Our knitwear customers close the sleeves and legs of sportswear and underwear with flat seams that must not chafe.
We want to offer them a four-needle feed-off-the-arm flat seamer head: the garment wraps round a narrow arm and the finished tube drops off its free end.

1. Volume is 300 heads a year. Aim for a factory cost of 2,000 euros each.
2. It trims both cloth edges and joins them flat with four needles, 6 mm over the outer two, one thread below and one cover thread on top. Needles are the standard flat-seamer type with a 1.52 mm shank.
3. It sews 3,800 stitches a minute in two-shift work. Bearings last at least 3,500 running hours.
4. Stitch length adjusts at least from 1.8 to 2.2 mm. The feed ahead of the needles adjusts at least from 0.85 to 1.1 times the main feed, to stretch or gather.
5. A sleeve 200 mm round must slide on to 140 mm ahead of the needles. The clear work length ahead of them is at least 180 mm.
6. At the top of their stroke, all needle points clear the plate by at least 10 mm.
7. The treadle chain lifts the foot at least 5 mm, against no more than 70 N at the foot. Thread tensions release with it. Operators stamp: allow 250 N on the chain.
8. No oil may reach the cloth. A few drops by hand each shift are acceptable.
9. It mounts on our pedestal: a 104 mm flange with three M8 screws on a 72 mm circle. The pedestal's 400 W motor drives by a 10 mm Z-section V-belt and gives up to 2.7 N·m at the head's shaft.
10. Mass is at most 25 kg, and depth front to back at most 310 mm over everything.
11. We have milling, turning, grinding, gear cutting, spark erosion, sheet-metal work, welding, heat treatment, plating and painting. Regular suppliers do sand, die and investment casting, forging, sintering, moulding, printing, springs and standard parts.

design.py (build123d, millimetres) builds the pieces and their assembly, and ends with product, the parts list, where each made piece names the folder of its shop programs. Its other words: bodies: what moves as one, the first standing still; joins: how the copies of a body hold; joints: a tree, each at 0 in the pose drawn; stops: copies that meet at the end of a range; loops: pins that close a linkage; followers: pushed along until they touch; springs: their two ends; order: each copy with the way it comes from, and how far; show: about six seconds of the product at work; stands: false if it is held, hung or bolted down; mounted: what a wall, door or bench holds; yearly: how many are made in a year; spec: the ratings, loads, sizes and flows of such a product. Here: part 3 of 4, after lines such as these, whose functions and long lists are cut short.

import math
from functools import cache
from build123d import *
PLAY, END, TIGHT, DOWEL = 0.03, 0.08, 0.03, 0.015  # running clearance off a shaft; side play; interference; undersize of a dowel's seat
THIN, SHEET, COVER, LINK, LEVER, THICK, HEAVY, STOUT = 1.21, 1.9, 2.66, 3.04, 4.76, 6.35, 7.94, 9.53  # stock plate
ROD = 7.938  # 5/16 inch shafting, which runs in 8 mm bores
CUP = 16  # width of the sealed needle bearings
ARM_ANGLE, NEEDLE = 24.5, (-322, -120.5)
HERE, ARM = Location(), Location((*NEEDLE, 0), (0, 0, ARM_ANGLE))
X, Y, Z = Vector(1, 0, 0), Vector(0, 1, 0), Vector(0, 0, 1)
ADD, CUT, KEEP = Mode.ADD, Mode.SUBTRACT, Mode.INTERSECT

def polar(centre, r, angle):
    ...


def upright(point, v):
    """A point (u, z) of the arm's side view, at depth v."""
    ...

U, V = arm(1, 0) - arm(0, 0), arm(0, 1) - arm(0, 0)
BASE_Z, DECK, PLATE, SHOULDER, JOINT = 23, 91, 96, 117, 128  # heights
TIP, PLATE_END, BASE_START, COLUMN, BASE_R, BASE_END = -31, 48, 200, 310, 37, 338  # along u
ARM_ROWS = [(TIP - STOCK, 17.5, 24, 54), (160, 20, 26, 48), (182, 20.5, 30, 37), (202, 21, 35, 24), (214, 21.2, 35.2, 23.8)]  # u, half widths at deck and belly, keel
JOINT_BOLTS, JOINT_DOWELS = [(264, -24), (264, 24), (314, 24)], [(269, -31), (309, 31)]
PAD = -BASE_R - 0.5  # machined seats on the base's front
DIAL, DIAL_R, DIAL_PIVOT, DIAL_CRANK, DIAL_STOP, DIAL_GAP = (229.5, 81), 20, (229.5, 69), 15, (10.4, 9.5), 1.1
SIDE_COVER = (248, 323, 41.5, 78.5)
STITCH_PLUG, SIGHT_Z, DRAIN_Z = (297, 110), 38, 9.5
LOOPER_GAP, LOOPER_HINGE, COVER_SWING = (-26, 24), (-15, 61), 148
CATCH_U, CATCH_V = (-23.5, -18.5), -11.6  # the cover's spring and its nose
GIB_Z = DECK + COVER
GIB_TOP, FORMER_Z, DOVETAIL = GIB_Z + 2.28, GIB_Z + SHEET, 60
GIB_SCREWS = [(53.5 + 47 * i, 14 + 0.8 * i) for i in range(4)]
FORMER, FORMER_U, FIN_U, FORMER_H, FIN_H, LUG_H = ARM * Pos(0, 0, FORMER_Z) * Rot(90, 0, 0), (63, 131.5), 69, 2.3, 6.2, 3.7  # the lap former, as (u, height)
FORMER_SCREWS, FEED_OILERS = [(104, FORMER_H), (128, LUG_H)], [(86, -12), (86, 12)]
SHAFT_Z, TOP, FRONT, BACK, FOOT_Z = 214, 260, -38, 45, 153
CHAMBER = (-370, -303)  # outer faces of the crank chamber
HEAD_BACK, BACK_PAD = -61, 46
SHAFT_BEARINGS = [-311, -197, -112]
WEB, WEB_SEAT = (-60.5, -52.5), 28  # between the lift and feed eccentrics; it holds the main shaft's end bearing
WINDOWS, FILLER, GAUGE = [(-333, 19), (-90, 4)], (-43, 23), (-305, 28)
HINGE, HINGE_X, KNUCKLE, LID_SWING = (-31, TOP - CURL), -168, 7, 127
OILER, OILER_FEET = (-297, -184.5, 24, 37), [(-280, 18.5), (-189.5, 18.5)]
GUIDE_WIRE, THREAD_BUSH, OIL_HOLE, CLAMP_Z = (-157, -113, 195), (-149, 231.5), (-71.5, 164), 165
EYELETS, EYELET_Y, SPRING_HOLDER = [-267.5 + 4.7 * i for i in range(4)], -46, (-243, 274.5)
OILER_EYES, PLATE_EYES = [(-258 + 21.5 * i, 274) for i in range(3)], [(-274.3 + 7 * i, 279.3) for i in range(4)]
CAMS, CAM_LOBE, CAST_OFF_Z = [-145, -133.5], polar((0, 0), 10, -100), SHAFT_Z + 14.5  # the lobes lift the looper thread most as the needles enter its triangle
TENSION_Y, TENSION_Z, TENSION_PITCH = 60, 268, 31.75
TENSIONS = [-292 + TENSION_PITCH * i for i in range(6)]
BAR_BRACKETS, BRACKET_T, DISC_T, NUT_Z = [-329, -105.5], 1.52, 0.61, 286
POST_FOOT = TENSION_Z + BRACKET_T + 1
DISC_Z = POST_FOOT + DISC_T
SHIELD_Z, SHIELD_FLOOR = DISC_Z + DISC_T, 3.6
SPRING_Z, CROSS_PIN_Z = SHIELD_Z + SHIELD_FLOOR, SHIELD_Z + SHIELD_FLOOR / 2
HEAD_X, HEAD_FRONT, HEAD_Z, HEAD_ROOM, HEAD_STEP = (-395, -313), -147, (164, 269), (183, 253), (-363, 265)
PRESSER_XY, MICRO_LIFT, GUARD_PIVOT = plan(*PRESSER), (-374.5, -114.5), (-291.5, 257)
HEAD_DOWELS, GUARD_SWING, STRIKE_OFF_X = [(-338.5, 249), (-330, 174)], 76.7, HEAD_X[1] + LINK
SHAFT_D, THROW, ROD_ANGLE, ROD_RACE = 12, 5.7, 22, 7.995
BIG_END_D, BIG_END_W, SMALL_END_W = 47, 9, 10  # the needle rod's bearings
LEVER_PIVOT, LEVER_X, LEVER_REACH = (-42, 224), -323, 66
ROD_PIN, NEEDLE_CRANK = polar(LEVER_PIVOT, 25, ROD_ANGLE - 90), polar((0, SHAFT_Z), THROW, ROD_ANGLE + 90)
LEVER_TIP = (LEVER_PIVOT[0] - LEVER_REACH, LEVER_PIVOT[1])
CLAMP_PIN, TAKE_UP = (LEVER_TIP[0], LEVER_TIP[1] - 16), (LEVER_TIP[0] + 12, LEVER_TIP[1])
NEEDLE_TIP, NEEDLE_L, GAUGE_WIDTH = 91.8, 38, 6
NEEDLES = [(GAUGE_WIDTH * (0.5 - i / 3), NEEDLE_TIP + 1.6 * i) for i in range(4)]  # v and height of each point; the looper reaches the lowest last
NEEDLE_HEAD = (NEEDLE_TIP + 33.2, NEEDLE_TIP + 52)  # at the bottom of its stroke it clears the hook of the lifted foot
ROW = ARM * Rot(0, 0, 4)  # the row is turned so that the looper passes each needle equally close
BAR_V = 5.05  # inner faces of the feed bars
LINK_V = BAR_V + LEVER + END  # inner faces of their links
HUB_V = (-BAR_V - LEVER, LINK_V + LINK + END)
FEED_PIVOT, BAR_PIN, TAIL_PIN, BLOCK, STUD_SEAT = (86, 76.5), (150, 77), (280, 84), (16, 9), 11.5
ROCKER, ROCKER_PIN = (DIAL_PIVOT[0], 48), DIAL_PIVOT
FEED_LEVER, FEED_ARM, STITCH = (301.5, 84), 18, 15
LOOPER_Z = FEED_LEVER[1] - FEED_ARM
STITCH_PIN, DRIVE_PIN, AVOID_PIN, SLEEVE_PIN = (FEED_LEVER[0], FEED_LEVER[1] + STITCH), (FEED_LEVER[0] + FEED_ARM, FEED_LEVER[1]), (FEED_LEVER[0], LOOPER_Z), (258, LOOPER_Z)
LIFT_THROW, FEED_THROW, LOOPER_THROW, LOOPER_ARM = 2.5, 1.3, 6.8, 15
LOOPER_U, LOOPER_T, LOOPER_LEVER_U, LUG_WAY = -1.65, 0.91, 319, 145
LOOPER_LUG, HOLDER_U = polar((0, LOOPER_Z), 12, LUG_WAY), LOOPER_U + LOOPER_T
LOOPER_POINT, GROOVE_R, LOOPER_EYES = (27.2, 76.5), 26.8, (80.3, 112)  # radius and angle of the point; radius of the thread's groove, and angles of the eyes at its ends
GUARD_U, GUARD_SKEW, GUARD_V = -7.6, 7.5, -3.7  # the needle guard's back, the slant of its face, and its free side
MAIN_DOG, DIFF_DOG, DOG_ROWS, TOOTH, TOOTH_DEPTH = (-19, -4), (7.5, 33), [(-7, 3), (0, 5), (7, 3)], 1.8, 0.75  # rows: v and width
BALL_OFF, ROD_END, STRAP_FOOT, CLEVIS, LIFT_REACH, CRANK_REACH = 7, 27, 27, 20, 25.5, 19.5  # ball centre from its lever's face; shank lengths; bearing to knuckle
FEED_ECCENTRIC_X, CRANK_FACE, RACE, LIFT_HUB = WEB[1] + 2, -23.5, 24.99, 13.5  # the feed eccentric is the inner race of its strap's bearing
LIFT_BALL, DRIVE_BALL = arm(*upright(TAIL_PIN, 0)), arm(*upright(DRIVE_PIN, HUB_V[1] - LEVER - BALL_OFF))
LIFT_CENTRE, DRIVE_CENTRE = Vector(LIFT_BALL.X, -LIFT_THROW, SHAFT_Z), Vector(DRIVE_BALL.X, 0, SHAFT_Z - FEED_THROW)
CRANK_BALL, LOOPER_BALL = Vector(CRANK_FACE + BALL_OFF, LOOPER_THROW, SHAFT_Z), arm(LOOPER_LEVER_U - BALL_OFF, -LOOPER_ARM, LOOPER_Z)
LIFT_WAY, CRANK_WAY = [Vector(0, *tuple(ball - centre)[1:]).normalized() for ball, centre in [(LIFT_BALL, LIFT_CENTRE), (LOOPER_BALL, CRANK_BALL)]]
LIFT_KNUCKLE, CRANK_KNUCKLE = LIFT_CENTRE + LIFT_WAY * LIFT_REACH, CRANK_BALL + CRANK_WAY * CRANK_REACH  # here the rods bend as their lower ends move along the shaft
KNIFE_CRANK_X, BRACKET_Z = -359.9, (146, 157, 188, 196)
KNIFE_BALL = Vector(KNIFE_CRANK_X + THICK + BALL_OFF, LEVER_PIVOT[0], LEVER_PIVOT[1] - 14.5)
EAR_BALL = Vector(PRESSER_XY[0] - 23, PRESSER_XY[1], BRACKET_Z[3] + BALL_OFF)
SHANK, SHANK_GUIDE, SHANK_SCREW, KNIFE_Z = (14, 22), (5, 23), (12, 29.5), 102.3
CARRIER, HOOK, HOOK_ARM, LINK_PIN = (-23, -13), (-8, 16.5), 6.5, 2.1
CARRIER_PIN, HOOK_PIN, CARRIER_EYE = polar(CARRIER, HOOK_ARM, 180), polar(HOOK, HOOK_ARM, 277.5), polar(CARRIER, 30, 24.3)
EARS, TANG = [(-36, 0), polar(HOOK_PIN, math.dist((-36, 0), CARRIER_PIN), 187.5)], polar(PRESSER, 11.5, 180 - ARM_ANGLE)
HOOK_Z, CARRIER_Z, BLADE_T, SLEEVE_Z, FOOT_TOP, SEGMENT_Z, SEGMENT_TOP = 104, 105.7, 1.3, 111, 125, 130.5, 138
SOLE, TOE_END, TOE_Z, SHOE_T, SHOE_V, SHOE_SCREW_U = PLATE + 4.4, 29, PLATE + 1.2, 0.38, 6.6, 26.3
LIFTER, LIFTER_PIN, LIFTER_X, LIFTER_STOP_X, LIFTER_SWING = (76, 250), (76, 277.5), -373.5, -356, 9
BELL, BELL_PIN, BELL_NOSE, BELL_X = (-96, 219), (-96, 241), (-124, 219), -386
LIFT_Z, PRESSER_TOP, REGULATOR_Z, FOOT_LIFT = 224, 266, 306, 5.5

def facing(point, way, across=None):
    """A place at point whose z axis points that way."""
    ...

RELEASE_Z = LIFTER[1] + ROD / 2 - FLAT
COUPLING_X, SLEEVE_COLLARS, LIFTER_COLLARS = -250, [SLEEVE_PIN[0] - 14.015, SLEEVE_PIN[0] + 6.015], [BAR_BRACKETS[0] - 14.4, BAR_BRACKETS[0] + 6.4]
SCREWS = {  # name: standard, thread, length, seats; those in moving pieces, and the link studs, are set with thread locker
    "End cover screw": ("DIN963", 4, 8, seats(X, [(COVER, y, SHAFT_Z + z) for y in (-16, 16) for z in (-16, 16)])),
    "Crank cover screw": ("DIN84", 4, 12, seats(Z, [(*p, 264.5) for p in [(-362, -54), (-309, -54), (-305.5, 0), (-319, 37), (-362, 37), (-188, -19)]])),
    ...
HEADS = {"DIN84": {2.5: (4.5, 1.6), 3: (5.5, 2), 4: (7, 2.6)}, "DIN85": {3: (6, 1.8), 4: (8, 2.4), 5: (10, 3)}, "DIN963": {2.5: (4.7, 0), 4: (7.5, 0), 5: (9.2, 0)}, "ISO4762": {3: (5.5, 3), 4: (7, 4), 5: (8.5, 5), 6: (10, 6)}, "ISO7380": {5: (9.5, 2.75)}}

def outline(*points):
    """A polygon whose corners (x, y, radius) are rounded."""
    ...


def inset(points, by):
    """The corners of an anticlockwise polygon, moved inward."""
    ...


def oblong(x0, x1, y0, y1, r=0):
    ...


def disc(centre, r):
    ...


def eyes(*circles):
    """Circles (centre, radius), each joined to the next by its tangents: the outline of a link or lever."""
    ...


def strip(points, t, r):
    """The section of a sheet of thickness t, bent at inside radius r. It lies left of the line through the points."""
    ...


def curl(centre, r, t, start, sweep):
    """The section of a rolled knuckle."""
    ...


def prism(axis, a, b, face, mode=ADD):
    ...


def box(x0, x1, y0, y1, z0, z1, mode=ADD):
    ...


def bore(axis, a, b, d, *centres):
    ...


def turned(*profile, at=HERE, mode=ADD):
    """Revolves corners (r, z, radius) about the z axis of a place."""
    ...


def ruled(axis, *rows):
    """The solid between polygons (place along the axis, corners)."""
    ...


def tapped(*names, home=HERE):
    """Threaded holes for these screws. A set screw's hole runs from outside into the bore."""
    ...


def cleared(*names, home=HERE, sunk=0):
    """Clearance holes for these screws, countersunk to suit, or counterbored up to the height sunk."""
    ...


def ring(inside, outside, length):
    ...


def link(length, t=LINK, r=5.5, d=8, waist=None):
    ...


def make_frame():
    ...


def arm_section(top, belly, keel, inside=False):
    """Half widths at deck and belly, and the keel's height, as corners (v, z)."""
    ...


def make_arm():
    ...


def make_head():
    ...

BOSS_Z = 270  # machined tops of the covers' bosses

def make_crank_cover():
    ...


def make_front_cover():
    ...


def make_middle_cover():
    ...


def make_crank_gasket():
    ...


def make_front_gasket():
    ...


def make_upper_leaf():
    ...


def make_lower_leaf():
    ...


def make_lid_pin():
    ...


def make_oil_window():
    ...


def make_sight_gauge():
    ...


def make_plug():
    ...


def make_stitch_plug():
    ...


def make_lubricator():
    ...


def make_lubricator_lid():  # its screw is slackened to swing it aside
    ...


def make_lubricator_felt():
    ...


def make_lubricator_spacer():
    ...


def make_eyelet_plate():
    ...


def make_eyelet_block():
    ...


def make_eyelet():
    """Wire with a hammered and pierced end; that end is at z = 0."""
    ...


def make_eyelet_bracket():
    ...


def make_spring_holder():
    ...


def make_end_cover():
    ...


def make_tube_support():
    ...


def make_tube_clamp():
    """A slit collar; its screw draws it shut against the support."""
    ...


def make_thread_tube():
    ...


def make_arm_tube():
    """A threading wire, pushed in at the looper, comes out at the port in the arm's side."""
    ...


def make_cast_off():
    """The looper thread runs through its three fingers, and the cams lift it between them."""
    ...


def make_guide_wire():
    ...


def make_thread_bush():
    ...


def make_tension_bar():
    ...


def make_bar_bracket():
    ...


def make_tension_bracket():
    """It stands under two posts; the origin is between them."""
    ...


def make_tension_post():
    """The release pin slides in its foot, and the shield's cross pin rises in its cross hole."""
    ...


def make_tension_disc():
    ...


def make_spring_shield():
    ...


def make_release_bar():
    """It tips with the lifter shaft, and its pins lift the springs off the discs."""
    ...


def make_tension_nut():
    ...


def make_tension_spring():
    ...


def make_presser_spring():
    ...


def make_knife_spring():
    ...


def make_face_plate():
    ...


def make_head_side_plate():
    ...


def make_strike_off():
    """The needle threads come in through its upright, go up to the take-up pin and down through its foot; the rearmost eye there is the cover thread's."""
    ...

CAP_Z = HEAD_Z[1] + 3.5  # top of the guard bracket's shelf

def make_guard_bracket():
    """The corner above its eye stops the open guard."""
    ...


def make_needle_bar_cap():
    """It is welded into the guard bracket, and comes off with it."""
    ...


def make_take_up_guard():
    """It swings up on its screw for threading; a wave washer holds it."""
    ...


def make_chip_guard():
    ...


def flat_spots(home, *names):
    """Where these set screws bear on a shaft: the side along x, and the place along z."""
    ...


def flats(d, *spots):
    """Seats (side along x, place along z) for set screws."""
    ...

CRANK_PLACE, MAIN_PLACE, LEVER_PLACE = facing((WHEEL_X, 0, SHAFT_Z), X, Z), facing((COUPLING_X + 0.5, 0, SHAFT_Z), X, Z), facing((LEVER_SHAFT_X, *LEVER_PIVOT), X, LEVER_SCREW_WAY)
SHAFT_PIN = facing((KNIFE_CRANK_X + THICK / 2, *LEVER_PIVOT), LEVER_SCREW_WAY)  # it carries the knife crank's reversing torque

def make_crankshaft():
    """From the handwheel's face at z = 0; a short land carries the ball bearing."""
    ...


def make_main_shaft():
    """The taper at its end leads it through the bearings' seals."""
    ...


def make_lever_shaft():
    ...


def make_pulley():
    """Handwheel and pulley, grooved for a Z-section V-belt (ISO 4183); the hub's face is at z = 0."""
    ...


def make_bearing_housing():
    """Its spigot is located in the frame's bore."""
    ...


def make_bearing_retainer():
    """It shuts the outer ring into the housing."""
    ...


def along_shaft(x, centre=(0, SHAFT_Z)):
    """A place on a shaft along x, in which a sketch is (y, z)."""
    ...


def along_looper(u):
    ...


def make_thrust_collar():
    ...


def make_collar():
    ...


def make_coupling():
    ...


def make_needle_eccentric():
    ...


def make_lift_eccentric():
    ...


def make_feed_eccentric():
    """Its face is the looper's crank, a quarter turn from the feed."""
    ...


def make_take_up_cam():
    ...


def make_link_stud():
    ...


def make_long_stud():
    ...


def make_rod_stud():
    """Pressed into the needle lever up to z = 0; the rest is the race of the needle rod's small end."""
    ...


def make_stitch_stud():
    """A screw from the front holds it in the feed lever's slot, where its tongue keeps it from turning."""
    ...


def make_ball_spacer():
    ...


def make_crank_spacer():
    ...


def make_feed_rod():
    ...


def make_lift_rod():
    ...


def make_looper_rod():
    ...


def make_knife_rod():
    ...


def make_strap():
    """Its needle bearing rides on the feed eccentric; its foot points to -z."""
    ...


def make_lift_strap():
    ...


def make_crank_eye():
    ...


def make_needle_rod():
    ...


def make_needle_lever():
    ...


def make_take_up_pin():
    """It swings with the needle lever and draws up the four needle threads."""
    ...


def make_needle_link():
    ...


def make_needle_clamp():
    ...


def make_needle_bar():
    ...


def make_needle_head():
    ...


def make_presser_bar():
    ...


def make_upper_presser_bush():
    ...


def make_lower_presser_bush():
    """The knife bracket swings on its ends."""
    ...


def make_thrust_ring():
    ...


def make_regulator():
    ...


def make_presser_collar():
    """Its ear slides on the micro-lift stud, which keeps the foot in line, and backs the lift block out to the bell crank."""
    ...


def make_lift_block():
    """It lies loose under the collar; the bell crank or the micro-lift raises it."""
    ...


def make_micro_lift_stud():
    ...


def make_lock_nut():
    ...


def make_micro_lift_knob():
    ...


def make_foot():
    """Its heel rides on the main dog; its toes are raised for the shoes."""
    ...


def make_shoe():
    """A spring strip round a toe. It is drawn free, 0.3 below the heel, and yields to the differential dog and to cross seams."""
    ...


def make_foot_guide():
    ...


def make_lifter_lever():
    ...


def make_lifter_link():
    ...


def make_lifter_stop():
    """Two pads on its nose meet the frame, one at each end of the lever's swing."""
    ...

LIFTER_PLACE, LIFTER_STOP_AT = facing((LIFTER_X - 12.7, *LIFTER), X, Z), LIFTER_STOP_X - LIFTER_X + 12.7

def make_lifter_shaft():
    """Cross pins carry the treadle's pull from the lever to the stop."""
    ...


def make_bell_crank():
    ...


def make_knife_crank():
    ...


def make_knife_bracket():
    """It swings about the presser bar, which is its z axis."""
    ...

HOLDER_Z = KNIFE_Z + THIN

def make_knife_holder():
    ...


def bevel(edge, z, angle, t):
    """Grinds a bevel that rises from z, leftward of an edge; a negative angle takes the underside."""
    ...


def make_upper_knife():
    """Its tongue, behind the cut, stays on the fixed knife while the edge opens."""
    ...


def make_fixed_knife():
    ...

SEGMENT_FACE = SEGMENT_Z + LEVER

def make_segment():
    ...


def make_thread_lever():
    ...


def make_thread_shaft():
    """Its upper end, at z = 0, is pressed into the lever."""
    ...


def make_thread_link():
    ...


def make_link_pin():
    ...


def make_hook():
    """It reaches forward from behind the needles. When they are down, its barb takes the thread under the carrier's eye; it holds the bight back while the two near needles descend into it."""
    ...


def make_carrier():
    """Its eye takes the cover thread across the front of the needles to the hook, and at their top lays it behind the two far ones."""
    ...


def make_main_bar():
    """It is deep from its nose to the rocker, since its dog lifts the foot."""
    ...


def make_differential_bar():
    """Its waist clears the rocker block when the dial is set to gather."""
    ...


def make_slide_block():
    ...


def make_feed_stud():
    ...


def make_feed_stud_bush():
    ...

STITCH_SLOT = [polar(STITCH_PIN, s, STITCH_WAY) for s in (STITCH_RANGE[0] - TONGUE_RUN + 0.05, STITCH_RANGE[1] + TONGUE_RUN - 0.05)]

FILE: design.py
def make_rocker():
    u, z = ROCKER
    with BuildPart() as part:
        prism("y", HUB_V[0], -HUB_V[0], outline((u - 7.5, z - 7.5, 7.4), (u + 7.5, z - 7.5, 7.4), (u + 7.5, z + 29, 1.5), (u - 7.5, z + 29, 1.5)))
        prism("y", -HUB_V[0], HUB_V[1], disc(ROCKER, 7))
        box(u - 8, u + 8, -BAR_V, BAR_V, z + 10, z + 30, CUT)  # it straddles the looper shaft
        prism("y", HUB_V[0], -BAR_V, outline(*oblong(u - 4, u + 4, z + 10.5, z + 35, 2.5)), CUT)
        bore("y", -12, 15, 10, ROCKER)
        bore("y", 0, 12, 4, ROCKER_PIN)
    return part.part

def make_rocker_block():
    with BuildPart() as part:
        prism("z", 0, LEVER, outline(*oblong(-4 + PLAY, 4 - PLAY, -4.5, 4.5, 2)))
        bore("z", 0, LEVER, 4, (0, 0))
    return part.part


def make_main_link():
    return link(math.dist(BAR_PIN, ROCKER_PIN))


def make_drive_link():
    """Its waist clears the feed lever's hub at the shortest stitch."""
    return link(math.dist(STITCH_PIN, ROCKER_PIN), waist=3)


def make_avoid_link():
    return link(math.dist(AVOID_PIN, SLEEVE_PIN))


DIAL_PIN = polar(DIAL_PIVOT, DIAL_CRANK, 0)


def make_differential_link():
    slot = [(DIAL_PIN[0] + du, DIAL_PIN[1]) for du in (-2.5, 4.5)]
    with BuildPart() as part:
        prism("y", -LINK_V - LINK, -LINK_V, eyes((BAR_PIN, 5.5), (ROCKER_PIN, 5.6), (slot[1], 5.4)))
        prism("y", -15, -5, eyes(*[(p, 2.1) for p in slot]), CUT)
        bore("y", -15, -5, 8, BAR_PIN, ROCKER_PIN)
    return part.part


# Differential dial

DIAL_CRANK_V, GROOVE_FALL, GROOVE_WIDTH, GROOVE_FLOOR = -15.5, 18, 3.175, PAD - LINK + 0.5
GROOVE_PEAK = (DIAL_PIVOT[0], DIAL_PIVOT[1] + DIAL_STOP[1] + DIAL_STOP[0] * math.tan(math.radians(GROOVE_FALL)))
DIAL_GROOVE = [polar(GROOVE_PEAK, DIAL_R + 2, 180 + GROOVE_FALL), GROOVE_PEAK, polar(GROOVE_PEAK, DIAL_R + 2, -GROOVE_FALL)]  # the stop screws stand in it


def make_dial():
    with BuildPart() as part:
        prism("y", PAD - LINK, PAD, disc(DIAL, DIAL_R))
        for a, b in dial_ticks():
            prism("y", PAD - LINK, PAD - LINK + 0.3, eyes((a, 0.2), (b, 0.2)), CUT)
        prism("y", PAD - LINK, GROOVE_FLOOR, eyes(*[(point, GROOVE_WIDTH / 2) for point in DIAL_GROOVE]), CUT)
        bore("y", -45, -30, 8, DIAL_PIVOT)
        cleared("Dial screw", home=ARM)
        tapped("Dial stop screw", home=ARM)
    return part.part


def dial_ticks():
    """Rays from the lever's pivot, long and short in turn."""
    ticks = []
    for i in (*range(-8, -2), *range(3, 9)):
        angle, up = 90 + 5 * i, DIAL[1] - DIAL_PIVOT[1]
        rim = up * math.sin(math.radians(angle)) + math.sqrt((DIAL_R - 1.5) ** 2 - (up * math.cos(math.radians(angle))) ** 2)
        ticks.append((polar(DIAL_PIVOT, rim - 6.5, angle), polar(DIAL_PIVOT, rim - 3.5 * (i % 2), angle)))
    return ticks


def make_dial_lever():
    u, z = DIAL_PIVOT
    v0, v1 = PAD - 2 * LINK - DIAL_GAP, PAD - LINK - DIAL_GAP
    with BuildPart() as part:
        prism("y", v0, v1, disc(DIAL_PIVOT, 7.5) + outline((u - 3, z), (u + 3, z), (u + 3, z + 18, 20), (u + 2, z + 38, 1.8), (u - 2, z + 38, 1.8), (u - 3, z + 18, 20)))
        prism("y", v0, v1, disc(DIAL_PIVOT, 4.05) & outline(*oblong(u - 3.15, u + 3.15, z - 5, z + 5)), CUT)
    return part.part


def make_dial_shaft():
    """Along -v; two flats carry the lever."""
    inner, seat = -DIAL_CRANK_V, -PAD
    step, end = seat + LINK + DIAL_GAP, seat + 2 * LINK + DIAL_GAP - 0.1
    with BuildPart() as part:
        turned((0, inner), (3.02, inner), (3.02, inner + LEVER), (5, inner + LEVER), (5, seat), (4 - PLAY / 2, seat), (4 - PLAY / 2, end), (2, end), (2, end - 11), (0, end - 11))
        for s in (-1, 1):
            box(*sorted((s * 3.1, s * 5)), -5, 5, step, end, CUT)
    return part.part


def make_dial_crank():
    with BuildPart() as part:
        prism("y", DIAL_CRANK_V - LEVER, DIAL_CRANK_V, eyes((DIAL_PIVOT, 5.7), (DIAL_PIN, 4.2)))
        bore("y", -25, -10, 6, DIAL_PIVOT)
        bore("y", -25, -10, 4 - DOWEL, DIAL_PIN)
    return part.part


# Looper

LOOPER_FLATS = flat_spots(along_looper(TIP - LEVER), "Looper lever screw", "Looper holder screw")


def make_looper_shaft():
    with BuildPart() as part:
        add(ring(0, ROD, BASE_END - TIP + 4))
        flats(ROD, *LOOPER_FLATS)
    return part.part


def make_looper_lever():
    with BuildPart() as part:
        prism("x", LOOPER_LEVER_U, LOOPER_LEVER_U + HEAVY, eyes(((0, LOOPER_Z), 8), ((-LOOPER_ARM, LOOPER_Z), 5.5)))
        bore("x", 300, 340, 8, (0, LOOPER_Z))
        tapped("Looper lever screw", "Looper ball screw", home=ARM)
    return part.part

def make_avoid_sleeve():
    u = SLEEVE_PIN[0]
    with BuildPart() as part:
        prism("x", u - 6, u + 6, outline((-7, LOOPER_Z - 7, 6.9), (HUB_V[1], LOOPER_Z - 7, 2), (HUB_V[1], LOOPER_Z + 7, 2), (-7, LOOPER_Z + 7, 6.9)))
        bore("x", u - 6, u + 6, 8, (0, LOOPER_Z))
        bore("y", 0, 15, 4, SLEEVE_PIN)
    return part.part


def make_looper_holder():
    with BuildPart() as part:
        prism("x", HOLDER_U, HOLDER_U + STOUT, eyes((LOOPER_LUG, 3.4), ((0, LOOPER_Z), 6.8), ((0, LOOPER_Z + 3), 4.8)))
        bore("x", -5, 15, 8, (0, LOOPER_Z))
        tapped("Looper screw", "Looper holder screw", home=ARM)
    return part.part


def beside_needles(u):
    """A place on the looper shaft in which a sketch is (v, height above the shaft)."""
    return ARM * facing((u, 0, LOOPER_Z), X, Y)


POINT_EDGE, POINT_TAPER, GROOVE_Z = [(polar((0, 0), *LOOPER_POINT)[0] + 0.5, y) for y in (22, 31)], -12, LOOPER_T - 0.3

def make_looper():
    """Its top face passes the needles, with the thread sunk in a groove; the other is ground off to a point. Its fork lifts off the shaft when its one screw is out."""
    centre, lug = (0, 0), (LOOPER_LUG[0], LOOPER_LUG[1] - LOOPER_Z)
    blade = [(*LOOPER_POINT, 0), (27.9, 79.5, 2), (28.3, 90, 20), (28.3, 102, 20), (28.1, 114, 10), (26.8, 124, 6), (24.2, 136, 8), (18.5, 147, 8), (12, 155, 0), (12, 133, 0), (20, 129, 6),
             (25, 124, 1), (25.7, 113, 12), (25.7, 101, 20), (25.7, 89, 20), (25.8, 80, 2)]  # radius, angle, rounding
    with BuildPart() as part:
        prism("z", 0, LOOPER_T, outline(*[(*polar(centre, r, a), f) for r, a, f in blade]) + eyes((centre, 6.8), (lug, 3.4)))
        prism("z", 0, LOOPER_T, eyes((centre, 4.05), (polar(centre, -10, LUG_WAY), 4.05)), CUT)
        add(Solid.revolve(Rot(0, 0, LOOPER_EYES[0]) * Plane.XZ.location * disc((GROOVE_R, GROOVE_Z + 0.397), 0.397), LOOPER_EYES[1] - LOOPER_EYES[0], Axis.Z), mode=CUT)
        bore("z", 0, LOOPER_T, 0.85, *[polar(centre, GROOVE_R, a) for a in LOOPER_EYES])
        bevel(POINT_EDGE, LOOPER_T, POINT_TAPER, LOOPER_T)
        cleared("Looper screw", home=beside_needles(LOOPER_U))
    return part.part


GUARD_EDGE, GUARD_EDGE_Z = [(BAR_V + 0.5, y) for y in (13, 26)], HEAVY - (BAR_V + 0.5 - GUARD_V) * math.tan(math.radians(GUARD_SKEW))


def make_needle_guard():
    """It rides on the main feed bar, comes up behind the needles' points as the looper reaches them, and keeps them out of its path."""
    with BuildPart() as part:
        prism("z", 0, HEAVY, outline((GUARD_V, 15, 0.5), (BAR_V, 15), (BAR_V, 23.4), (2.5, 23.9, 3), (-1, 23.7, 3), (GUARD_V, 23.1)))
        bevel(GUARD_EDGE, GUARD_EDGE_Z, GUARD_SKEW, HEAVY - GUARD_EDGE_Z)
        cleared("Needle guard screw", home=beside_needles(GUARD_U))
    return part.part


# Arm top and covers

def make_throat_plate():
    """Three tongues stand between the needles; the stitches form on them and slide off their rear ends."""
    with BuildPart() as part:
        prism("z", DECK, PLATE, outline((TIP, -17.5, 3), (PLATE_END, -17.5), (PLATE_END, 17.5), (TIP, 17.5, 3)))
        prism("z", DECK, PLATE - 1.4, outline(*oblong(MAIN_DOG[0] - 4.5, DIFF_DOG[1] + 2.5, -9.5, 9.5, 2.5)) + outline(*oblong(-3.5, 3.5, -14.5, 14.5, 2.5)), CUT)
        for dog, back, ahead in [(MAIN_DOG, 3.6, 0.9), (DIFF_DOG, 4.2, 1.6)]:
            for v, width in DOG_ROWS:
                prism("z", DECK, PLATE, outline(*oblong(dog[0] - back, dog[1] + ahead, v - width / 2 - 0.25, v + width / 2 + 0.25, 1.25)), CUT)
        for v, _ in NEEDLES:
            prism("z", DECK, PLATE, eyes(((0.6, v), 0.6), ((-3, v), 0.6)), CUT)
        prism("z", DECK, PLATE, eyes(((-3, NEEDLES[-1][0]), 0.6), ((-3, NEEDLES[0][0]), 0.6)), CUT)
        prism("z", DECK, DECK + 1, outline(*oblong(CATCH_U[0] - 2.5, CATCH_U[1] + 2.5, CATCH_V - 0.9, -7, 2.5)), CUT)  # the cover's spring snaps in here
        bore("z", DECK, PLATE, 2.5, (35, 12.5))
        cleared("Throat plate screw", home=ARM)
    return part.part


ARM_TOP = [(PLATE_END + 0.2, 18.5), (BASE_START, 20.7)]  # u and half width


def make_arm_cover():
    with BuildPart() as part:
        prism("z", DECK, GIB_Z, outline(*[(u, -v) for u, v in ARM_TOP], *ARM_TOP[::-1]))
        bore("z", DECK, PLATE, 4.5, *[(u, s * v) for u, v in GIB_SCREWS for s in (-1, 1)])
        bore("z", DECK, PLATE, 5, *FEED_OILERS)
        tapped("Former screw", home=ARM)
    return part.part


def gib_edge(side):
    return [(u, side * 6) for u in (PLATE_END - 2, BASE_START + 2)][::side]


def gib(side):
    with BuildPart() as part:
        prism("z", GIB_Z, GIB_TOP, outline(*[(u, side * 6) for u, _ in ARM_TOP], *[(u, side * v) for u, v in ARM_TOP[::-1]]))
        bevel(gib_edge(side), GIB_TOP, -DOVETAIL, GIB_TOP - GIB_Z)
        bore("z", DECK, PLATE, 5, *FEED_OILERS)
        cleared("Gib screw", home=ARM)
    return part.part


def make_front_gib():
    return gib(-1)


def make_rear_gib():
    return gib(1)


SLIDE_HALF = 6 + (GIB_TOP - GIB_Z) / math.tan(math.radians(DOVETAIL)) - 0.02
SLIDE_U = (99, FORMER_U[1])
SLIDE_EDGES = [[(u, s * SLIDE_HALF) for u in (SLIDE_U[0] - 1, SLIDE_U[1] + 1)][::-s] for s in (-1, 1)]
FIN_EDGE, FIN_T, FIN_SLOPE = [(100, FIN_H), (FORMER_U[0] - 1, FIN_H)], 0.8, 36


def make_former_slide():
    """The gibs keep it in line."""
    with BuildPart() as part:
        box(*SLIDE_U, -SLIDE_HALF, SLIDE_HALF, GIB_Z, FORMER_Z)
        for edge in SLIDE_EDGES:
            bevel(edge, GIB_Z, DOVETAIL, SHEET)
        cleared("Former screw", home=ARM)
    return part.part


def make_lap_former():
    """A rising fin with sloping flanks, which turns both edges of the cloth up toward the knives."""
    nose, tail = FORMER_U
    with BuildPart() as part:
        prism("z", -THICK / 2, THICK / 2, outline((FIN_U, 0), (tail, 0), (tail, LUG_H, 0.5), (tail - 7, LUG_H, 0.5), (tail - 7, FORMER_H, 0.5), (FIN_U + 15, FORMER_H, 35), (FIN_U + 3, FIN_H, 6), (FIN_U, FIN_H, 0.5), (FIN_U, FORMER_H, 0.5), (nose, FORMER_H, 0.3)))
        for s in (-1, 1):
            bevel(FIN_EDGE, s * FIN_T / 2, s * FIN_SLOPE, THICK / 2)
        cleared("Former screw", home=FORMER)
    return part.part


def make_looper_cover():
    """Its lip closes on the throat plate, where its spring catches; a wave washer on the pin steadies it."""
    u0, u1 = LOOPER_GAP[0] + 0.6, LOOPER_GAP[1] - 0.02
    root = polar(LOOPER_HINGE, 1.28 + THIN, 232)
    with BuildPart() as part:
        prism("x", u0, u1, strip([(-18.55, 92.6), (-25.6, 81), polar(root, 11.53, 142), root], THIN, 6))
        prism("x", u0, u1, curl(LOOPER_HINGE, 1.28, THIN, 232, 270))
        prism("y", -30, -5, outline(*oblong(-7.3, 11.3, 50, 68.5)), CUT)
    return part.part


def make_cover_spring():
    """It is spot-welded inside the looper cover, and its nose snaps behind an edge under the throat plate."""
    with BuildPart() as part:
        prism("x", *CATCH_U, strip([(CATCH_V + 2, DECK - 1.1), (CATCH_V, DECK + 0.9), (CATCH_V - 3.35, 88.55), (-19.595, 88.55), (-22.603, 83.6)], 0.3, 1.2))
    return part.part


def make_cover_pin():
    return ring(0, 2.5, 54)


def make_end_plate():
    with BuildPart() as part:
        prism("x", TIP - LEVER, TIP, outline(*arm_section(*ARM_ROWS[0][1:])) & outline(*oblong(-30, 30, 50, DECK)))
        bore("x", -40, -30, 12, (0, LOOPER_Z))
        bore("x", -40, -30, 6, LOOPER_LUG)  # for the looper's screw
        cleared("Tip screw", home=ARM)
    return part.part


CHAIN_EDGE = [(TIP - 15.5, 14), (TIP - 15.5, -14)]


def make_chain_knife():
    """The thread chain is drawn down over the edge of either fin."""
    back, t = TIP - LEVER, 0.91
    with BuildPart() as part:
        prism("x", back - t, back, outline(*oblong(-18.5, 18.5, 82, 91, 3)))
        for v in (-6.75, 6.75):
            prism("y", v - 4.5, v + 4.5, strip([(back, 88), (back, PLATE), (CHAIN_EDGE[0][0], PLATE)], t, 1.5))
        fillet([e for e in part.edges().filter_by(Axis.Z) if e.center().X < back - 9], 3)
        bevel(CHAIN_EDGE, PLATE - t, 25, t)
        cleared("Tip screw", home=ARM)
    return part.part


def make_side_cover():
    u0, u1, z0, z1 = SIDE_COVER
    with BuildPart() as part:
        prism("y", PAD - COVER, PAD, outline((u0, z0, 12), (u1, z0), (u1, z1), (u0, z1, 12)))
        cleared("Side cover screw", home=ARM)
    return part.part


@cache
def gauge_cover_blank():
    with BuildPart() as part:
        add(ruled("x", (BASE_END - 2, oblong(-19.2, 19.2, BASE_Z, 79.2, 1.5)), (BASE_END + 11, oblong(-18.8, 18.8, BASE_Z + 0.4, 78.8, 1.5))))
        prism("z", 0, 90, disc((COLUMN, 0), BASE_R + 0.3), KEEP)
        turned((0, 0), (11.3, 0), (11, 9.5, 1), (0, 9.5), at=facing((BASE_END + 1, 0, SIGHT_Z), X))
    return part.part


def make_gauge_cover():
    with BuildPart() as part:
        add(gauge_cover_blank())
        box(330, BASE_END, -30, 30, 0, 90, CUT)
        bore("x", BASE_END, 360, 16, (0, SIGHT_Z))
        bore("x", BASE_END, BASE_END + 3, 10, (0, LOOPER_Z))  # the looper shaft's end slides into it
        cleared("Gauge cover screw", home=ARM, sunk=8)
    return part.part


def make_sight_glass():
    return ring(0, 15.9, 4)


SUMP_END, BOWL = 337, oblong(238, 326, -22, 22, 19)


@cache
def sump_blank():
    flange = [(222, -30, 4), (333, -30, 14), (333, 30, 14), (222, 30, 4)]
    with BuildPart() as part:
        add(ruled("z", (0, inset(BOWL, 1)), (BASE_Z - 8, BOWL)))
        fillet(part.faces().sort_by(Axis.Z)[0].edges(), 9)
        add(ruled("z", (BASE_Z - 9, inset(flange, 0.3)), (BASE_Z + 2, flange)))
        add(ruled("z", (0.5, oblong(315, SUMP_END + 1.5, -8, 8, 2)), (BASE_Z + 2, oblong(314, SUMP_END + 2.2, -10, 10, 2))))
    return part.part


def sump_room():
    room = ruled("z", (3.2, inset(BOWL, 7)), (BASE_Z + 2, inset(BOWL, 5)))
    return room.fillet(3, room.faces().sort_by(Axis.Z)[0].edges())


def make_sump():
    with BuildPart() as part:
        add(sump_blank())
        add(sump_room(), mode=CUT)
        box(200, 350, -40, 40, BASE_Z, 30, CUT)
        box(SUMP_END, 350, -40, 40, -5, 30, CUT)
        bore("x", 313, SUMP_END, 12, (0, DRAIN_Z))
        cleared("Sump screw", home=ARM, sunk=6)
    return part.part


# Bought parts

def make_screw(standard, d, length):
    """The seat is at z = 0 and the shank points to -z."""
    head, high = HEADS[standard][d] if standard in HEADS else (d, 0)
    crown = [(d / 2, (d - head) / 2), (head / 2, 0)] if standard == "DIN963" else [(d / 2, 0), (head / 2, 0), (head / 2, high, high * (0.5 if standard in ("DIN85", "ISO7380") else 0.12))] if high else [(d / 2, 0)]
    with BuildPart() as part:
        turned((0, -length), (0.38 * d, -length), (d / 2, 0.12 * d - length), *crown, (0, high))
        if standard.startswith("DIN"):
            box(-head, head, -0.14 * d, 0.14 * d, high - 0.27 * d, high, CUT)
        else:
            with BuildSketch(Plane.XY.offset(high)):
                RegularPolygon({"ISO4762": 0.4, "ISO7380": 0.3, "ISO4026": 0.25}[standard] * d, 6, major_radius=False)
            extrude(amount=-0.39 * d, mode=CUT)
    return part.part


def make_nut(d, flats, high):
    with BuildPart() as part:
        with BuildSketch():
            RegularPolygon(flats / 2, 6, major_radius=False)
            Circle(d / 2, mode=CUT)
        extrude(amount=high)
    return part.part


def make_needle():
    with BuildPart() as part:
        turned((0, 0), (0.375, 3), (0.375, 22), (0.76, 25), (0.76, NEEDLE_L), (0, NEEDLE_L))
        prism("x", -1, 1, eyes(((0, 3.1), 0.14), ((0, 3.8), 0.14)), CUT)
        prism("y", -1, 1, outline((-0.4, 4.1), (-0.22, 4.7), (-0.22, 7), (-0.4, 8)), CUT)  # the scarf
    return part.part


def make_needle_bearing(shaft, outside):
    return ring(shaft + 0.02, outside, CUP)


def make_clevis():
    """DIN 71752 G5 x 10; its pin lies along y through the origin, and the shank points to -z."""
    with BuildPart() as part:
        prism("y", -5, 5, outline((-5, -12), (5, -12), (5, 6, 4), (-5, 6, 4)))
        prism("z", -CLEVIS, -12, disc((0, 0), 4.5))
        box(-6, 6, -2.57, 2.57, -10, 7, CUT)
        bore("y", -5, 5, 5.03, (0, 0))
        bore("z", -CLEVIS, -10, 5, (0, 0))
    return part.part


def make_ceramic_eye():
    with BuildPart() as part:
        turned((1, -1.5), (1.98, -1.5), (1.98, 0), (2.5, 0), (2.5, 0.6), (1, 0.6, 0.5))
    return part.part


def make_rod_end():
    """The ball's centre is the origin, its bore runs along y, and the shank points to -z."""
    with BuildPart() as part:
        prism("y", -3, 3, disc((0, 0), 8))
        fillet(part.edges().filter_by(GeomType.CIRCLE), 0.9)
        prism("z", -ROD_END, -6.8, disc((0, 0), 4.5))
        add(Pos(0, 0, -ROD_END) * make_nut(5, 9, 4))
        bore("z", -ROD_END, 11 - ROD_END, 5, (0, 0))
        for s in (-1, 1):
            bore("y", s * 2.7, s * 3.3, 12.6, (0, 0))
        Sphere(5.585, mode=CUT)
    return part.part


def make_rod_end_ball():
    with BuildPart() as part:
        Sphere(5.555)
        box(-6, 6, -4, 4, -6, 6, KEEP)
        bore("y", -4, 4, 5, (0, 0))
    return part.part


# Where the copies stand

def copies(piece, spots):
    return [spot * piece for spot in spots]


def screws(name):
    return copies(make_screw(*SCREWS[name][:3]), SCREWS[name][3])


def across(point, v, way=1, toward=None):
    """A place on a pin (u, z) of the arm, at depth v. Its z axis runs along v, and its x axis toward another pin."""
    return ARM * facing(upright(point, v), Y * way, Vector(upright(toward, v)) - Vector(upright(point, v)) if toward else X)


def sideways(point, x, way=1, toward=None):
    """The same for a pin (y, z) of the frame."""
    return facing((x, *point), X * way, Vector(x, *toward) - Vector(x, *point) if toward else Y)


def level(point, z, toward=None):
    """The same for an upright pin (u, v)."""
    return ARM * facing((*point, z), Z, Vector(*toward) - Vector(*point) if toward else X)


def eye(centre, other, pin):
    """A rod's eye on a pin, with its shank toward the rod's other end."""
    way = (centre - other).normalized()
    return facing(centre, way, pin.cross(way))


RODS = {"lift": (LIFT_BALL, LIFT_KNUCKLE), "drive": (DRIVE_BALL, DRIVE_CENTRE), "looper": (LOOPER_BALL, CRANK_KNUCKLE), "knife": (KNIFE_BALL, EAR_BALL)}
BALLS = [(*RODS["lift"], V), (*RODS["drive"], V), (*RODS["looper"], U), (*RODS["knife"], -X), (*RODS["knife"][::-1], -Z)]  # centre, other end, way to its lever
KNUCKLES = [(*RODS[name][::-1], X.cross(way)) for name, way in [("lift", LIFT_WAY), ("looper", CRANK_WAY)]]  # centre, other end, way of the pin
STRAP, CLEVISES = eye(DRIVE_CENTRE, DRIVE_BALL, X), [eye(*knuckle) for knuckle in KNUCKLES]
JAM_NUTS = [*[eye(*ball) * Pos(0, 0, -ROD_END) for ball in BALLS], CLEVISES[0] * Pos(0, 0, -CLEVIS), STRAP * Pos(0, 0, -STRAP_FOOT), CLEVISES[1] * Pos(0, 0, -CLEVIS)]
ROD_PLACES = {name: facing((a + b) / 2, b - a) * Pos(0, 0, (ROD_END - CLEVIS) / 2 * (name in ("lift", "looper"))) for name, (a, b) in RODS.items()}
LINK_STUDS = [across(BAR_PIN, BAR_V + LEVER), across(BAR_PIN, -BAR_V - LEVER, -1), across(ROCKER_PIN, HUB_V[0], -1), across(AVOID_PIN, HUB_V[1]), across(SLEEVE_PIN, HUB_V[1]),
              sideways(LEVER_TIP, LEVER_X), sideways(CLAMP_PIN, LEVER_X), sideways(BELL_PIN, LIFTER_X), sideways(LIFTER_PIN, LIFTER_X)]
LONG_STUDS, ROD_STUD = [across(ROCKER_PIN, -HUB_V[0]), sideways(BELL, BELL_X)], sideways(ROD_PIN, LEVER_X - THICK, -1)
BIG_END = sideways(NEEDLE_CRANK, LEVER_X - THICK - END, -1, ROD_PIN)
TAIL_SEAT = across(TAIL_PIN, BAR_V + LEVER)
LINK_BUSHES = [*[across(p, v) for v, ends in [(LINK_V, (BAR_PIN, ROCKER_PIN)), (-LINK_V - LINK, (BAR_PIN, ROCKER_PIN)), (HUB_V[1] + END, (STITCH_PIN, ROCKER_PIN, AVOID_PIN, SLEEVE_PIN))] for p in ends],
               *[sideways(p, LEVER_X + END) for p in (LEVER_TIP, CLAMP_PIN)]]
CERAMIC_EYES = [facing(upright(p, y), way) for spots, y, way in [(OILER_EYES, OILER[2], -Y), (OILER_EYES, OILER[3], Y), (PLATE_EYES, FRONT - COVER, -Y), (PLATE_EYES, -30, Y)] for p in spots]
PLUGS, DRAIN = [Pos(*FILLER, BOSS_Z), across(ROCKER_PIN, BASE_R), across(TAIL_PIN, BASE_R)], ARM * facing((SUMP_END, 0, DRAIN_Z), X)
STITCH_SEAT = across(STITCH_PLUG, -BASE_R + 2, -1)

if __name__ == "__main__":
    assembly = Compound(children=[
        HERE * make_frame(),  # Frame

        ARM * make_arm(),  # Arm
        HERE * make_head(),  # Head
        *copies(ring(0, 5, 16), [*[level(p, JOINT - 8) for p in JOINT_DOWELS], *[facing(upright(p, HEAD_BACK - 8), Y) for p in HEAD_DOWELS]]),  # Dowel
        HERE * make_crank_cover(),  # Crank cover
        HERE * make_front_cover(),  # Front cover

        HERE * make_middle_cover(),  # Middle cover
        HERE * make_crank_gasket(),  # Crank gasket
        HERE * make_front_gasket(),  # Front gasket
        HERE * make_upper_leaf(),  # Upper leaf
        HERE * make_lower_leaf(),  # Lower leaf
        sideways(HINGE, HINGE_X) * make_lid_pin(),  # Lid pin
        *copies(make_oil_window(), [Pos(*p, BOSS_Z) for p in WINDOWS]),  # Oil window
        Pos(*GAUGE, BOSS_Z) * make_sight_gauge(),  # Sight gauge
        *copies(make_plug(), PLUGS),  # Plug
        DRAIN * make_screw("ISO4026", 12, 10),  # Drain plug
        STITCH_SEAT * make_stitch_plug(),  # Stitch plug
        HERE * make_lubricator(),  # Lubricator
        HERE * make_lubricator_lid(),  # Lubricator lid
        HERE * make_lubricator_felt(),  # Lubricator felt
        *copies(make_lubricator_spacer(), [Pos(*p, 267.5) for p in OILER_FEET]),  # Lubricator spacer
        HERE * make_eyelet_plate(),  # Eyelet plate
        HERE * make_eyelet_block(),  # Eyelet block
        *copies(make_eyelet(), [Pos(x, EYELET_Y, 277.5 - 1.3 * i) for i, x in enumerate(EYELETS)]),  # Eyelet
        HERE * make_eyelet_bracket(),  # Eyelet bracket
        facing(upright(SPRING_HOLDER, -31.5), -Y) * make_spring_holder(),  # Spring holder
        HERE * make_end_cover(),  # End cover
        HERE * make_tube_support(),  # Tube support
        HERE * make_tube_clamp(),  # Tube clamp
        HERE * make_thread_tube(),  # Thread tube
        ARM * make_arm_tube(),  # Arm tube
        HERE * make_cast_off(),  # Cast-off
        *copies(make_ceramic_eye(), CERAMIC_EYES),  # Ceramic eye
        HERE * make_guide_wire(),  # Guide wire
        facing(upright(THREAD_BUSH, FRONT), -Y) * make_thread_bush(),  # Thread bush
        HERE * make_tension_bar(),  # Tension bar
        *copies(make_bar_bracket(), [Pos(x, 0, 0) for x in BAR_BRACKETS]),  # Bar bracket
        *copies(make_tension_bracket(), [Pos(x + TENSION_PITCH / 2, TENSION_Y, TENSION_Z) for x in TENSIONS[::2]]),  # Tension bracket
        *copies(make_tension_post(), [Pos(x, TENSION_Y, POST_FOOT) for x in TENSIONS]),  # Tension post
        *copies(ring(5.3, 10, 1), [Pos(x, TENSION_Y, POST_FOOT - 1) for x in TENSIONS]),  # Post washer
        *copies(make_tension_disc(), [facing((x, TENSION_Y, DISC_Z), way) for way in (-Z, Z) for x in TENSIONS]),  # Tension disc
        *copies(make_spring_shield(), [Pos(x, TENSION_Y, SHIELD_Z) for x in TENSIONS]),  # Spring shield
        *copies(ring(0, 2, 16), [facing((x, TENSION_Y - 8, CROSS_PIN_Z), Y) for x in TENSIONS]),  # Cross pin
        *copies(ring(0, 2, 16), [Pos(x, TENSION_Y, RELEASE_Z + SHEET) for x in TENSIONS]),  # Release pin
        HERE * make_release_bar(),  # Release bar
        *copies(make_tension_spring(), [Pos(x, TENSION_Y, SPRING_Z) for x in TENSIONS]),  # Tension spring
        *copies(make_tension_nut(), [Pos(x, TENSION_Y, NUT_Z) for x in TENSIONS]),  # Tension nut
        Pos(TENSIONS[0] - 21, TENSION_Y, TENSION_Z - 6) * ring(0, 2.5, 22),  # Thread pin
        HERE * make_face_plate(),  # Face plate
        HERE * make_head_side_plate(),  # Head side plate
        HERE * make_strike_off(),  # Strike-off
        HERE * make_guard_bracket(),  # Guard bracket
        Pos(*NEEDLE, CAP_Z) * make_needle_bar_cap(),  # Needle bar cap
        HERE * make_take_up_guard(),  # Take-up guard
        facing(upright(GUARD_PIVOT, -120.03), -Y) * ring(5.3, 10, 0.5),  # Guard wave washer
        ARM * make_chip_guard(),  # Chip guard
        CRANK_PLACE * make_crankshaft(),  # Crankshaft
        MAIN_PLACE * make_main_shaft(),  # Main shaft
        LEVER_PLACE * make_lever_shaft(),  # Lever shaft
        facing((-376, 0, SHAFT_Z), -X) * make_pulley(),  # Pulley
        facing((CHAMBER[0], 0, SHAFT_Z), -X) * make_bearing_housing(),  # Bearing housing
        HERE * make_bearing_retainer(),  # Bearing retainer
        along_shaft(-376) * ring(18.46, 32, 10),  # Bearing outer ring
        along_shaft(-376) * ring(12, 18.4, 10),  # Bearing inner ring
        *copies(make_needle_bearing(SHAFT_D, 18), [along_shaft(x) for x in SHAFT_BEARINGS]),  # Shaft bearing
        along_shaft(WEB[0]) * ring(20, WEB_SEAT, 8),  # End bearing outer ring
        along_shaft(WEB[0]) * ring(SHAFT_D, 19.94, 8),  # End bearing inner ring
        *copies(ring(12, 18, 12), [along_shaft(x, LEVER_PIVOT) for x in (-372, -315)]),  # Lever bush
        along_shaft(-366) * make_thrust_collar(),  # Thrust collar
        *copies(make_collar(), [*[along_looper(u) for u in SLEEVE_COLLARS], *[along_shaft(x, LIFTER) for x in LIFTER_COLLARS]]),  # Collar
        along_shaft(COUPLING_X - 18) * make_coupling(),  # Coupling
        along_shaft(-346) * make_needle_eccentric(),  # Needle eccentric
        along_shaft(LIFT_CENTRE.X - LIFT_HUB) * make_lift_eccentric(),  # Lift eccentric
        along_shaft(FEED_ECCENTRIC_X) * make_feed_eccentric(),  # Feed eccentric
        *copies(make_take_up_cam(), [along_shaft(x) for x in CAMS]),  # Take-up cam
        *copies(make_link_stud(), LINK_STUDS),  # Link stud
        *copies(make_long_stud(), LONG_STUDS),  # Long stud
        across(STITCH_PIN, HUB_V[1], 1, STITCH_SLOT[1]) * make_stitch_stud(),  # Stitch stud
        *copies(ring(6, 8, 3), LINK_BUSHES),  # Link bush
        *copies(ring(8, 10, 8), [across(p, v) for p in (ROCKER, FEED_LEVER) for v in (HUB_V[0], HUB_V[1] - 8)]),  # Hub bush
        across(STITCH_PIN, HUB_V[1] - LEVER, -1) * ring(3.2, 7, 0.5),  # Stitch washer
        *copies(make_ball_spacer(), [facing(centre + way * 4, way) for centre, _, way in BALLS[1:]]),  # Ball spacer
        ROD_PLACES["drive"] * make_feed_rod(),  # Feed rod
        ROD_PLACES["lift"] * make_lift_rod(),  # Lift rod
        ROD_PLACES["looper"] * make_looper_rod(),  # Looper rod
        ROD_PLACES["knife"] * make_knife_rod(),  # Knife rod
        STRAP * make_strap(),  # Strap
        facing(DRIVE_CENTRE - X * CUP / 2, X) * make_needle_bearing(25, 32),  # Strap bearing
        eye(LIFT_CENTRE, LIFT_KNUCKLE, X) * make_lift_strap(),  # Lift strap
        facing(LIFT_CENTRE - X * 3.5, X) * ring(26, 32, 7),  # Lift bearing outer ring
        facing(LIFT_CENTRE - X * 3.5, X) * ring(20, 25.94, 7),  # Lift bearing inner ring
        eye(CRANK_BALL, CRANK_KNUCKLE, X) * make_crank_eye(),  # Crank eye
        *copies(make_clevis(), CLEVISES),  # Clevis
        *copies(ring(0, 5, 10), [facing(centre - way * 5, way) for centre, _, way in KNUCKLES]),  # Clevis pin
        *copies(ring(5.03, 7, 5), [facing(centre - way * 2.5, way) for centre, _, way in KNUCKLES]),  # Knuckle bush
        facing(CRANK_BALL - X * 3, X) * ring(12.06, 19, 6),  # Crank bearing outer ring
        facing(CRANK_BALL - X * 3, X) * ring(5, 12, 6),  # Crank bearing inner ring
        facing(CRANK_BALL - X * 3, -X) * make_crank_spacer(),  # Crank spacer
        *copies(make_rod_end(), [eye(*ball) for ball in BALLS]),  # Rod end
        *copies(make_rod_end_ball(), [facing(centre, way) * Rot(90, 0, 0) for centre, _, way in BALLS]),  # Rod end ball
        *copies(Pos(0, 0, -2.5) * make_nut(5, 8, 2.5), JAM_NUTS),  # Jam nut
        BIG_END * make_needle_rod(),  # Needle rod
        BIG_END * Pos(0, 0, (STOUT - BIG_END_W) / 2) * ring(38.5, BIG_END_D, BIG_END_W),  # Rod bearing outer ring
        BIG_END * Pos(0, 0, (STOUT - BIG_END_W) / 2) * ring(30, 38.44, BIG_END_W),  # Rod bearing inner ring
        ROD_STUD * Pos(0, 0, END) * ring(8.02, 12, SMALL_END_W),  # Rod bush
        ROD_STUD * make_rod_stud(),  # Rod stud
        HERE * make_needle_lever(),  # Needle lever
        sideways(TAKE_UP, LEVER_X) * make_take_up_pin(),  # Take-up pin
        sideways(LEVER_TIP, LEVER_X + END, 1, CLAMP_PIN) * make_needle_link(),  # Needle link
        HERE * make_needle_clamp(),  # Needle clamp
        Pos(*NEEDLE, NEEDLE_HEAD[1]) * make_needle_bar(),  # Needle bar
        Pos(*NEEDLE, HEAD_Z[0]) * ring(6, 10, 16),  # Lower bar bush
        Pos(*NEEDLE, HEAD_ROOM[1] - 0.5) * ring(6, 10, 10),  # Upper bar bush
        ROW * make_needle_head(),  # Needle head
        *copies(make_needle(), [ROW * Pos(0, v, tip) for v, tip in NEEDLES]),  # Needle
        Pos(*PRESSER_XY) * make_presser_bar(),  # Presser bar
        Pos(*PRESSER_XY) * make_upper_presser_bush(),  # Upper presser bush
        Pos(*PRESSER_XY) * make_lower_presser_bush(),  # Lower presser bush
        Pos(*PRESSER_XY, BRACKET_Z[1] + END) * make_thrust_ring(),  # Thrust ring
        Pos(*PRESSER_XY, PRESSER_TOP) * make_presser_spring(),  # Presser spring
        Pos(*PRESSER_XY) * make_regulator(),  # Regulator
        HERE * make_presser_collar(),  # Presser collar
        HERE * make_lift_block(),  # Lift block
        Pos(*MICRO_LIFT) * make_micro_lift_stud(),  # Micro-lift stud
        Pos(*MICRO_LIFT, HEAD_STEP[1]) * make_lock_nut(),  # Lock nut
        Pos(*MICRO_LIFT, 271) * make_micro_lift_knob(),  # Micro-lift knob
        ARM * make_foot(),  # Foot
        *copies(make_shoe(), [ARM * Pos(0, s * SHOE_V) for s in (-1, 1)]),  # Shoe
        ARM * make_foot_guide(),  # Foot guide
        HERE * make_lifter_lever(),  # Lifter lever
        HERE * make_lifter_link(),  # Lifter link
        HERE * make_lifter_stop(),  # Lifter stop
        LIFTER_PLACE * make_lifter_shaft(),  # Lifter shaft
        *copies(ring(0, 3, 16), [Pos(LIFTER_X - 6.35, LIFTER[0], LIFTER[1] - 8.5), facing((LIFTER_STOP_X, LIFTER[0] - 8, LIFTER[1]), Y)]),  # Lifter pin
        HERE * make_bell_crank(),  # Bell crank
        HERE * make_knife_crank(),  # Knife crank
        SHAFT_PIN * Pos(0, 0, -10) * ring(0, 3, 20),  # Lever shaft pin
        Pos(*PRESSER_XY) * make_knife_bracket(),  # Knife bracket
        level(SHANK, KNIFE_Z) * ring(0, 6, 55),  # Knife shank
        *copies(ring(6.03, 8, 8), [level(SHANK, z) for z in (130, BRACKET_Z[1] - 8)]),  # Knife bush
        level(SHANK_GUIDE, HOLDER_Z) * ring(0, 5, 50),  # Knife guide pin

        level(SHANK, HOLDER_Z + HEAVY) * make_knife_spring(),  # Knife spring
        ARM * make_knife_holder(),  # Knife holder
        ARM * make_upper_knife(),  # Upper knife
        ARM * make_fixed_knife(),  # Fixed knife
        level(TANG, BRACKET_Z[1] - 26) * ring(0, 3, 26),  # Tang pin
        ARM * make_segment(),  # Segment

        *copies(make_thread_lever(), [level(CARRIER, SEGMENT_Z, CARRIER_PIN), level(HOOK, SEGMENT_Z, HOOK_PIN)]),  # Thread lever
        *copies(make_thread_shaft(), [level(p, SEGMENT_FACE) for p in (CARRIER, HOOK)]),  # Thread shaft
        *copies(make_thread_link(), [level(ear, SEGMENT_FACE + END, pin) for ear, pin in zip(EARS, (CARRIER_PIN, HOOK_PIN))]),  # Thread link
        *copies(make_link_pin(), [level(p, SEGMENT_FACE) for p in (*EARS, CARRIER_PIN, HOOK_PIN)]),  # Link pin
        ARM * make_hook(),  # Hook
        ARM * make_carrier(),  # Carrier
        ARM * make_main_bar(),  # Main bar
        ARM * make_differential_bar(),  # Differential bar
        *copies(make_slide_block(), [across(FEED_PIVOT, s * BAR_V, s) for s in (1, -1)]),  # Slide block
        across(FEED_PIVOT, 0) * make_feed_stud(),  # Feed stud
        across(FEED_PIVOT, LINK_V) * make_feed_stud_bush(),  # Feed stud bush
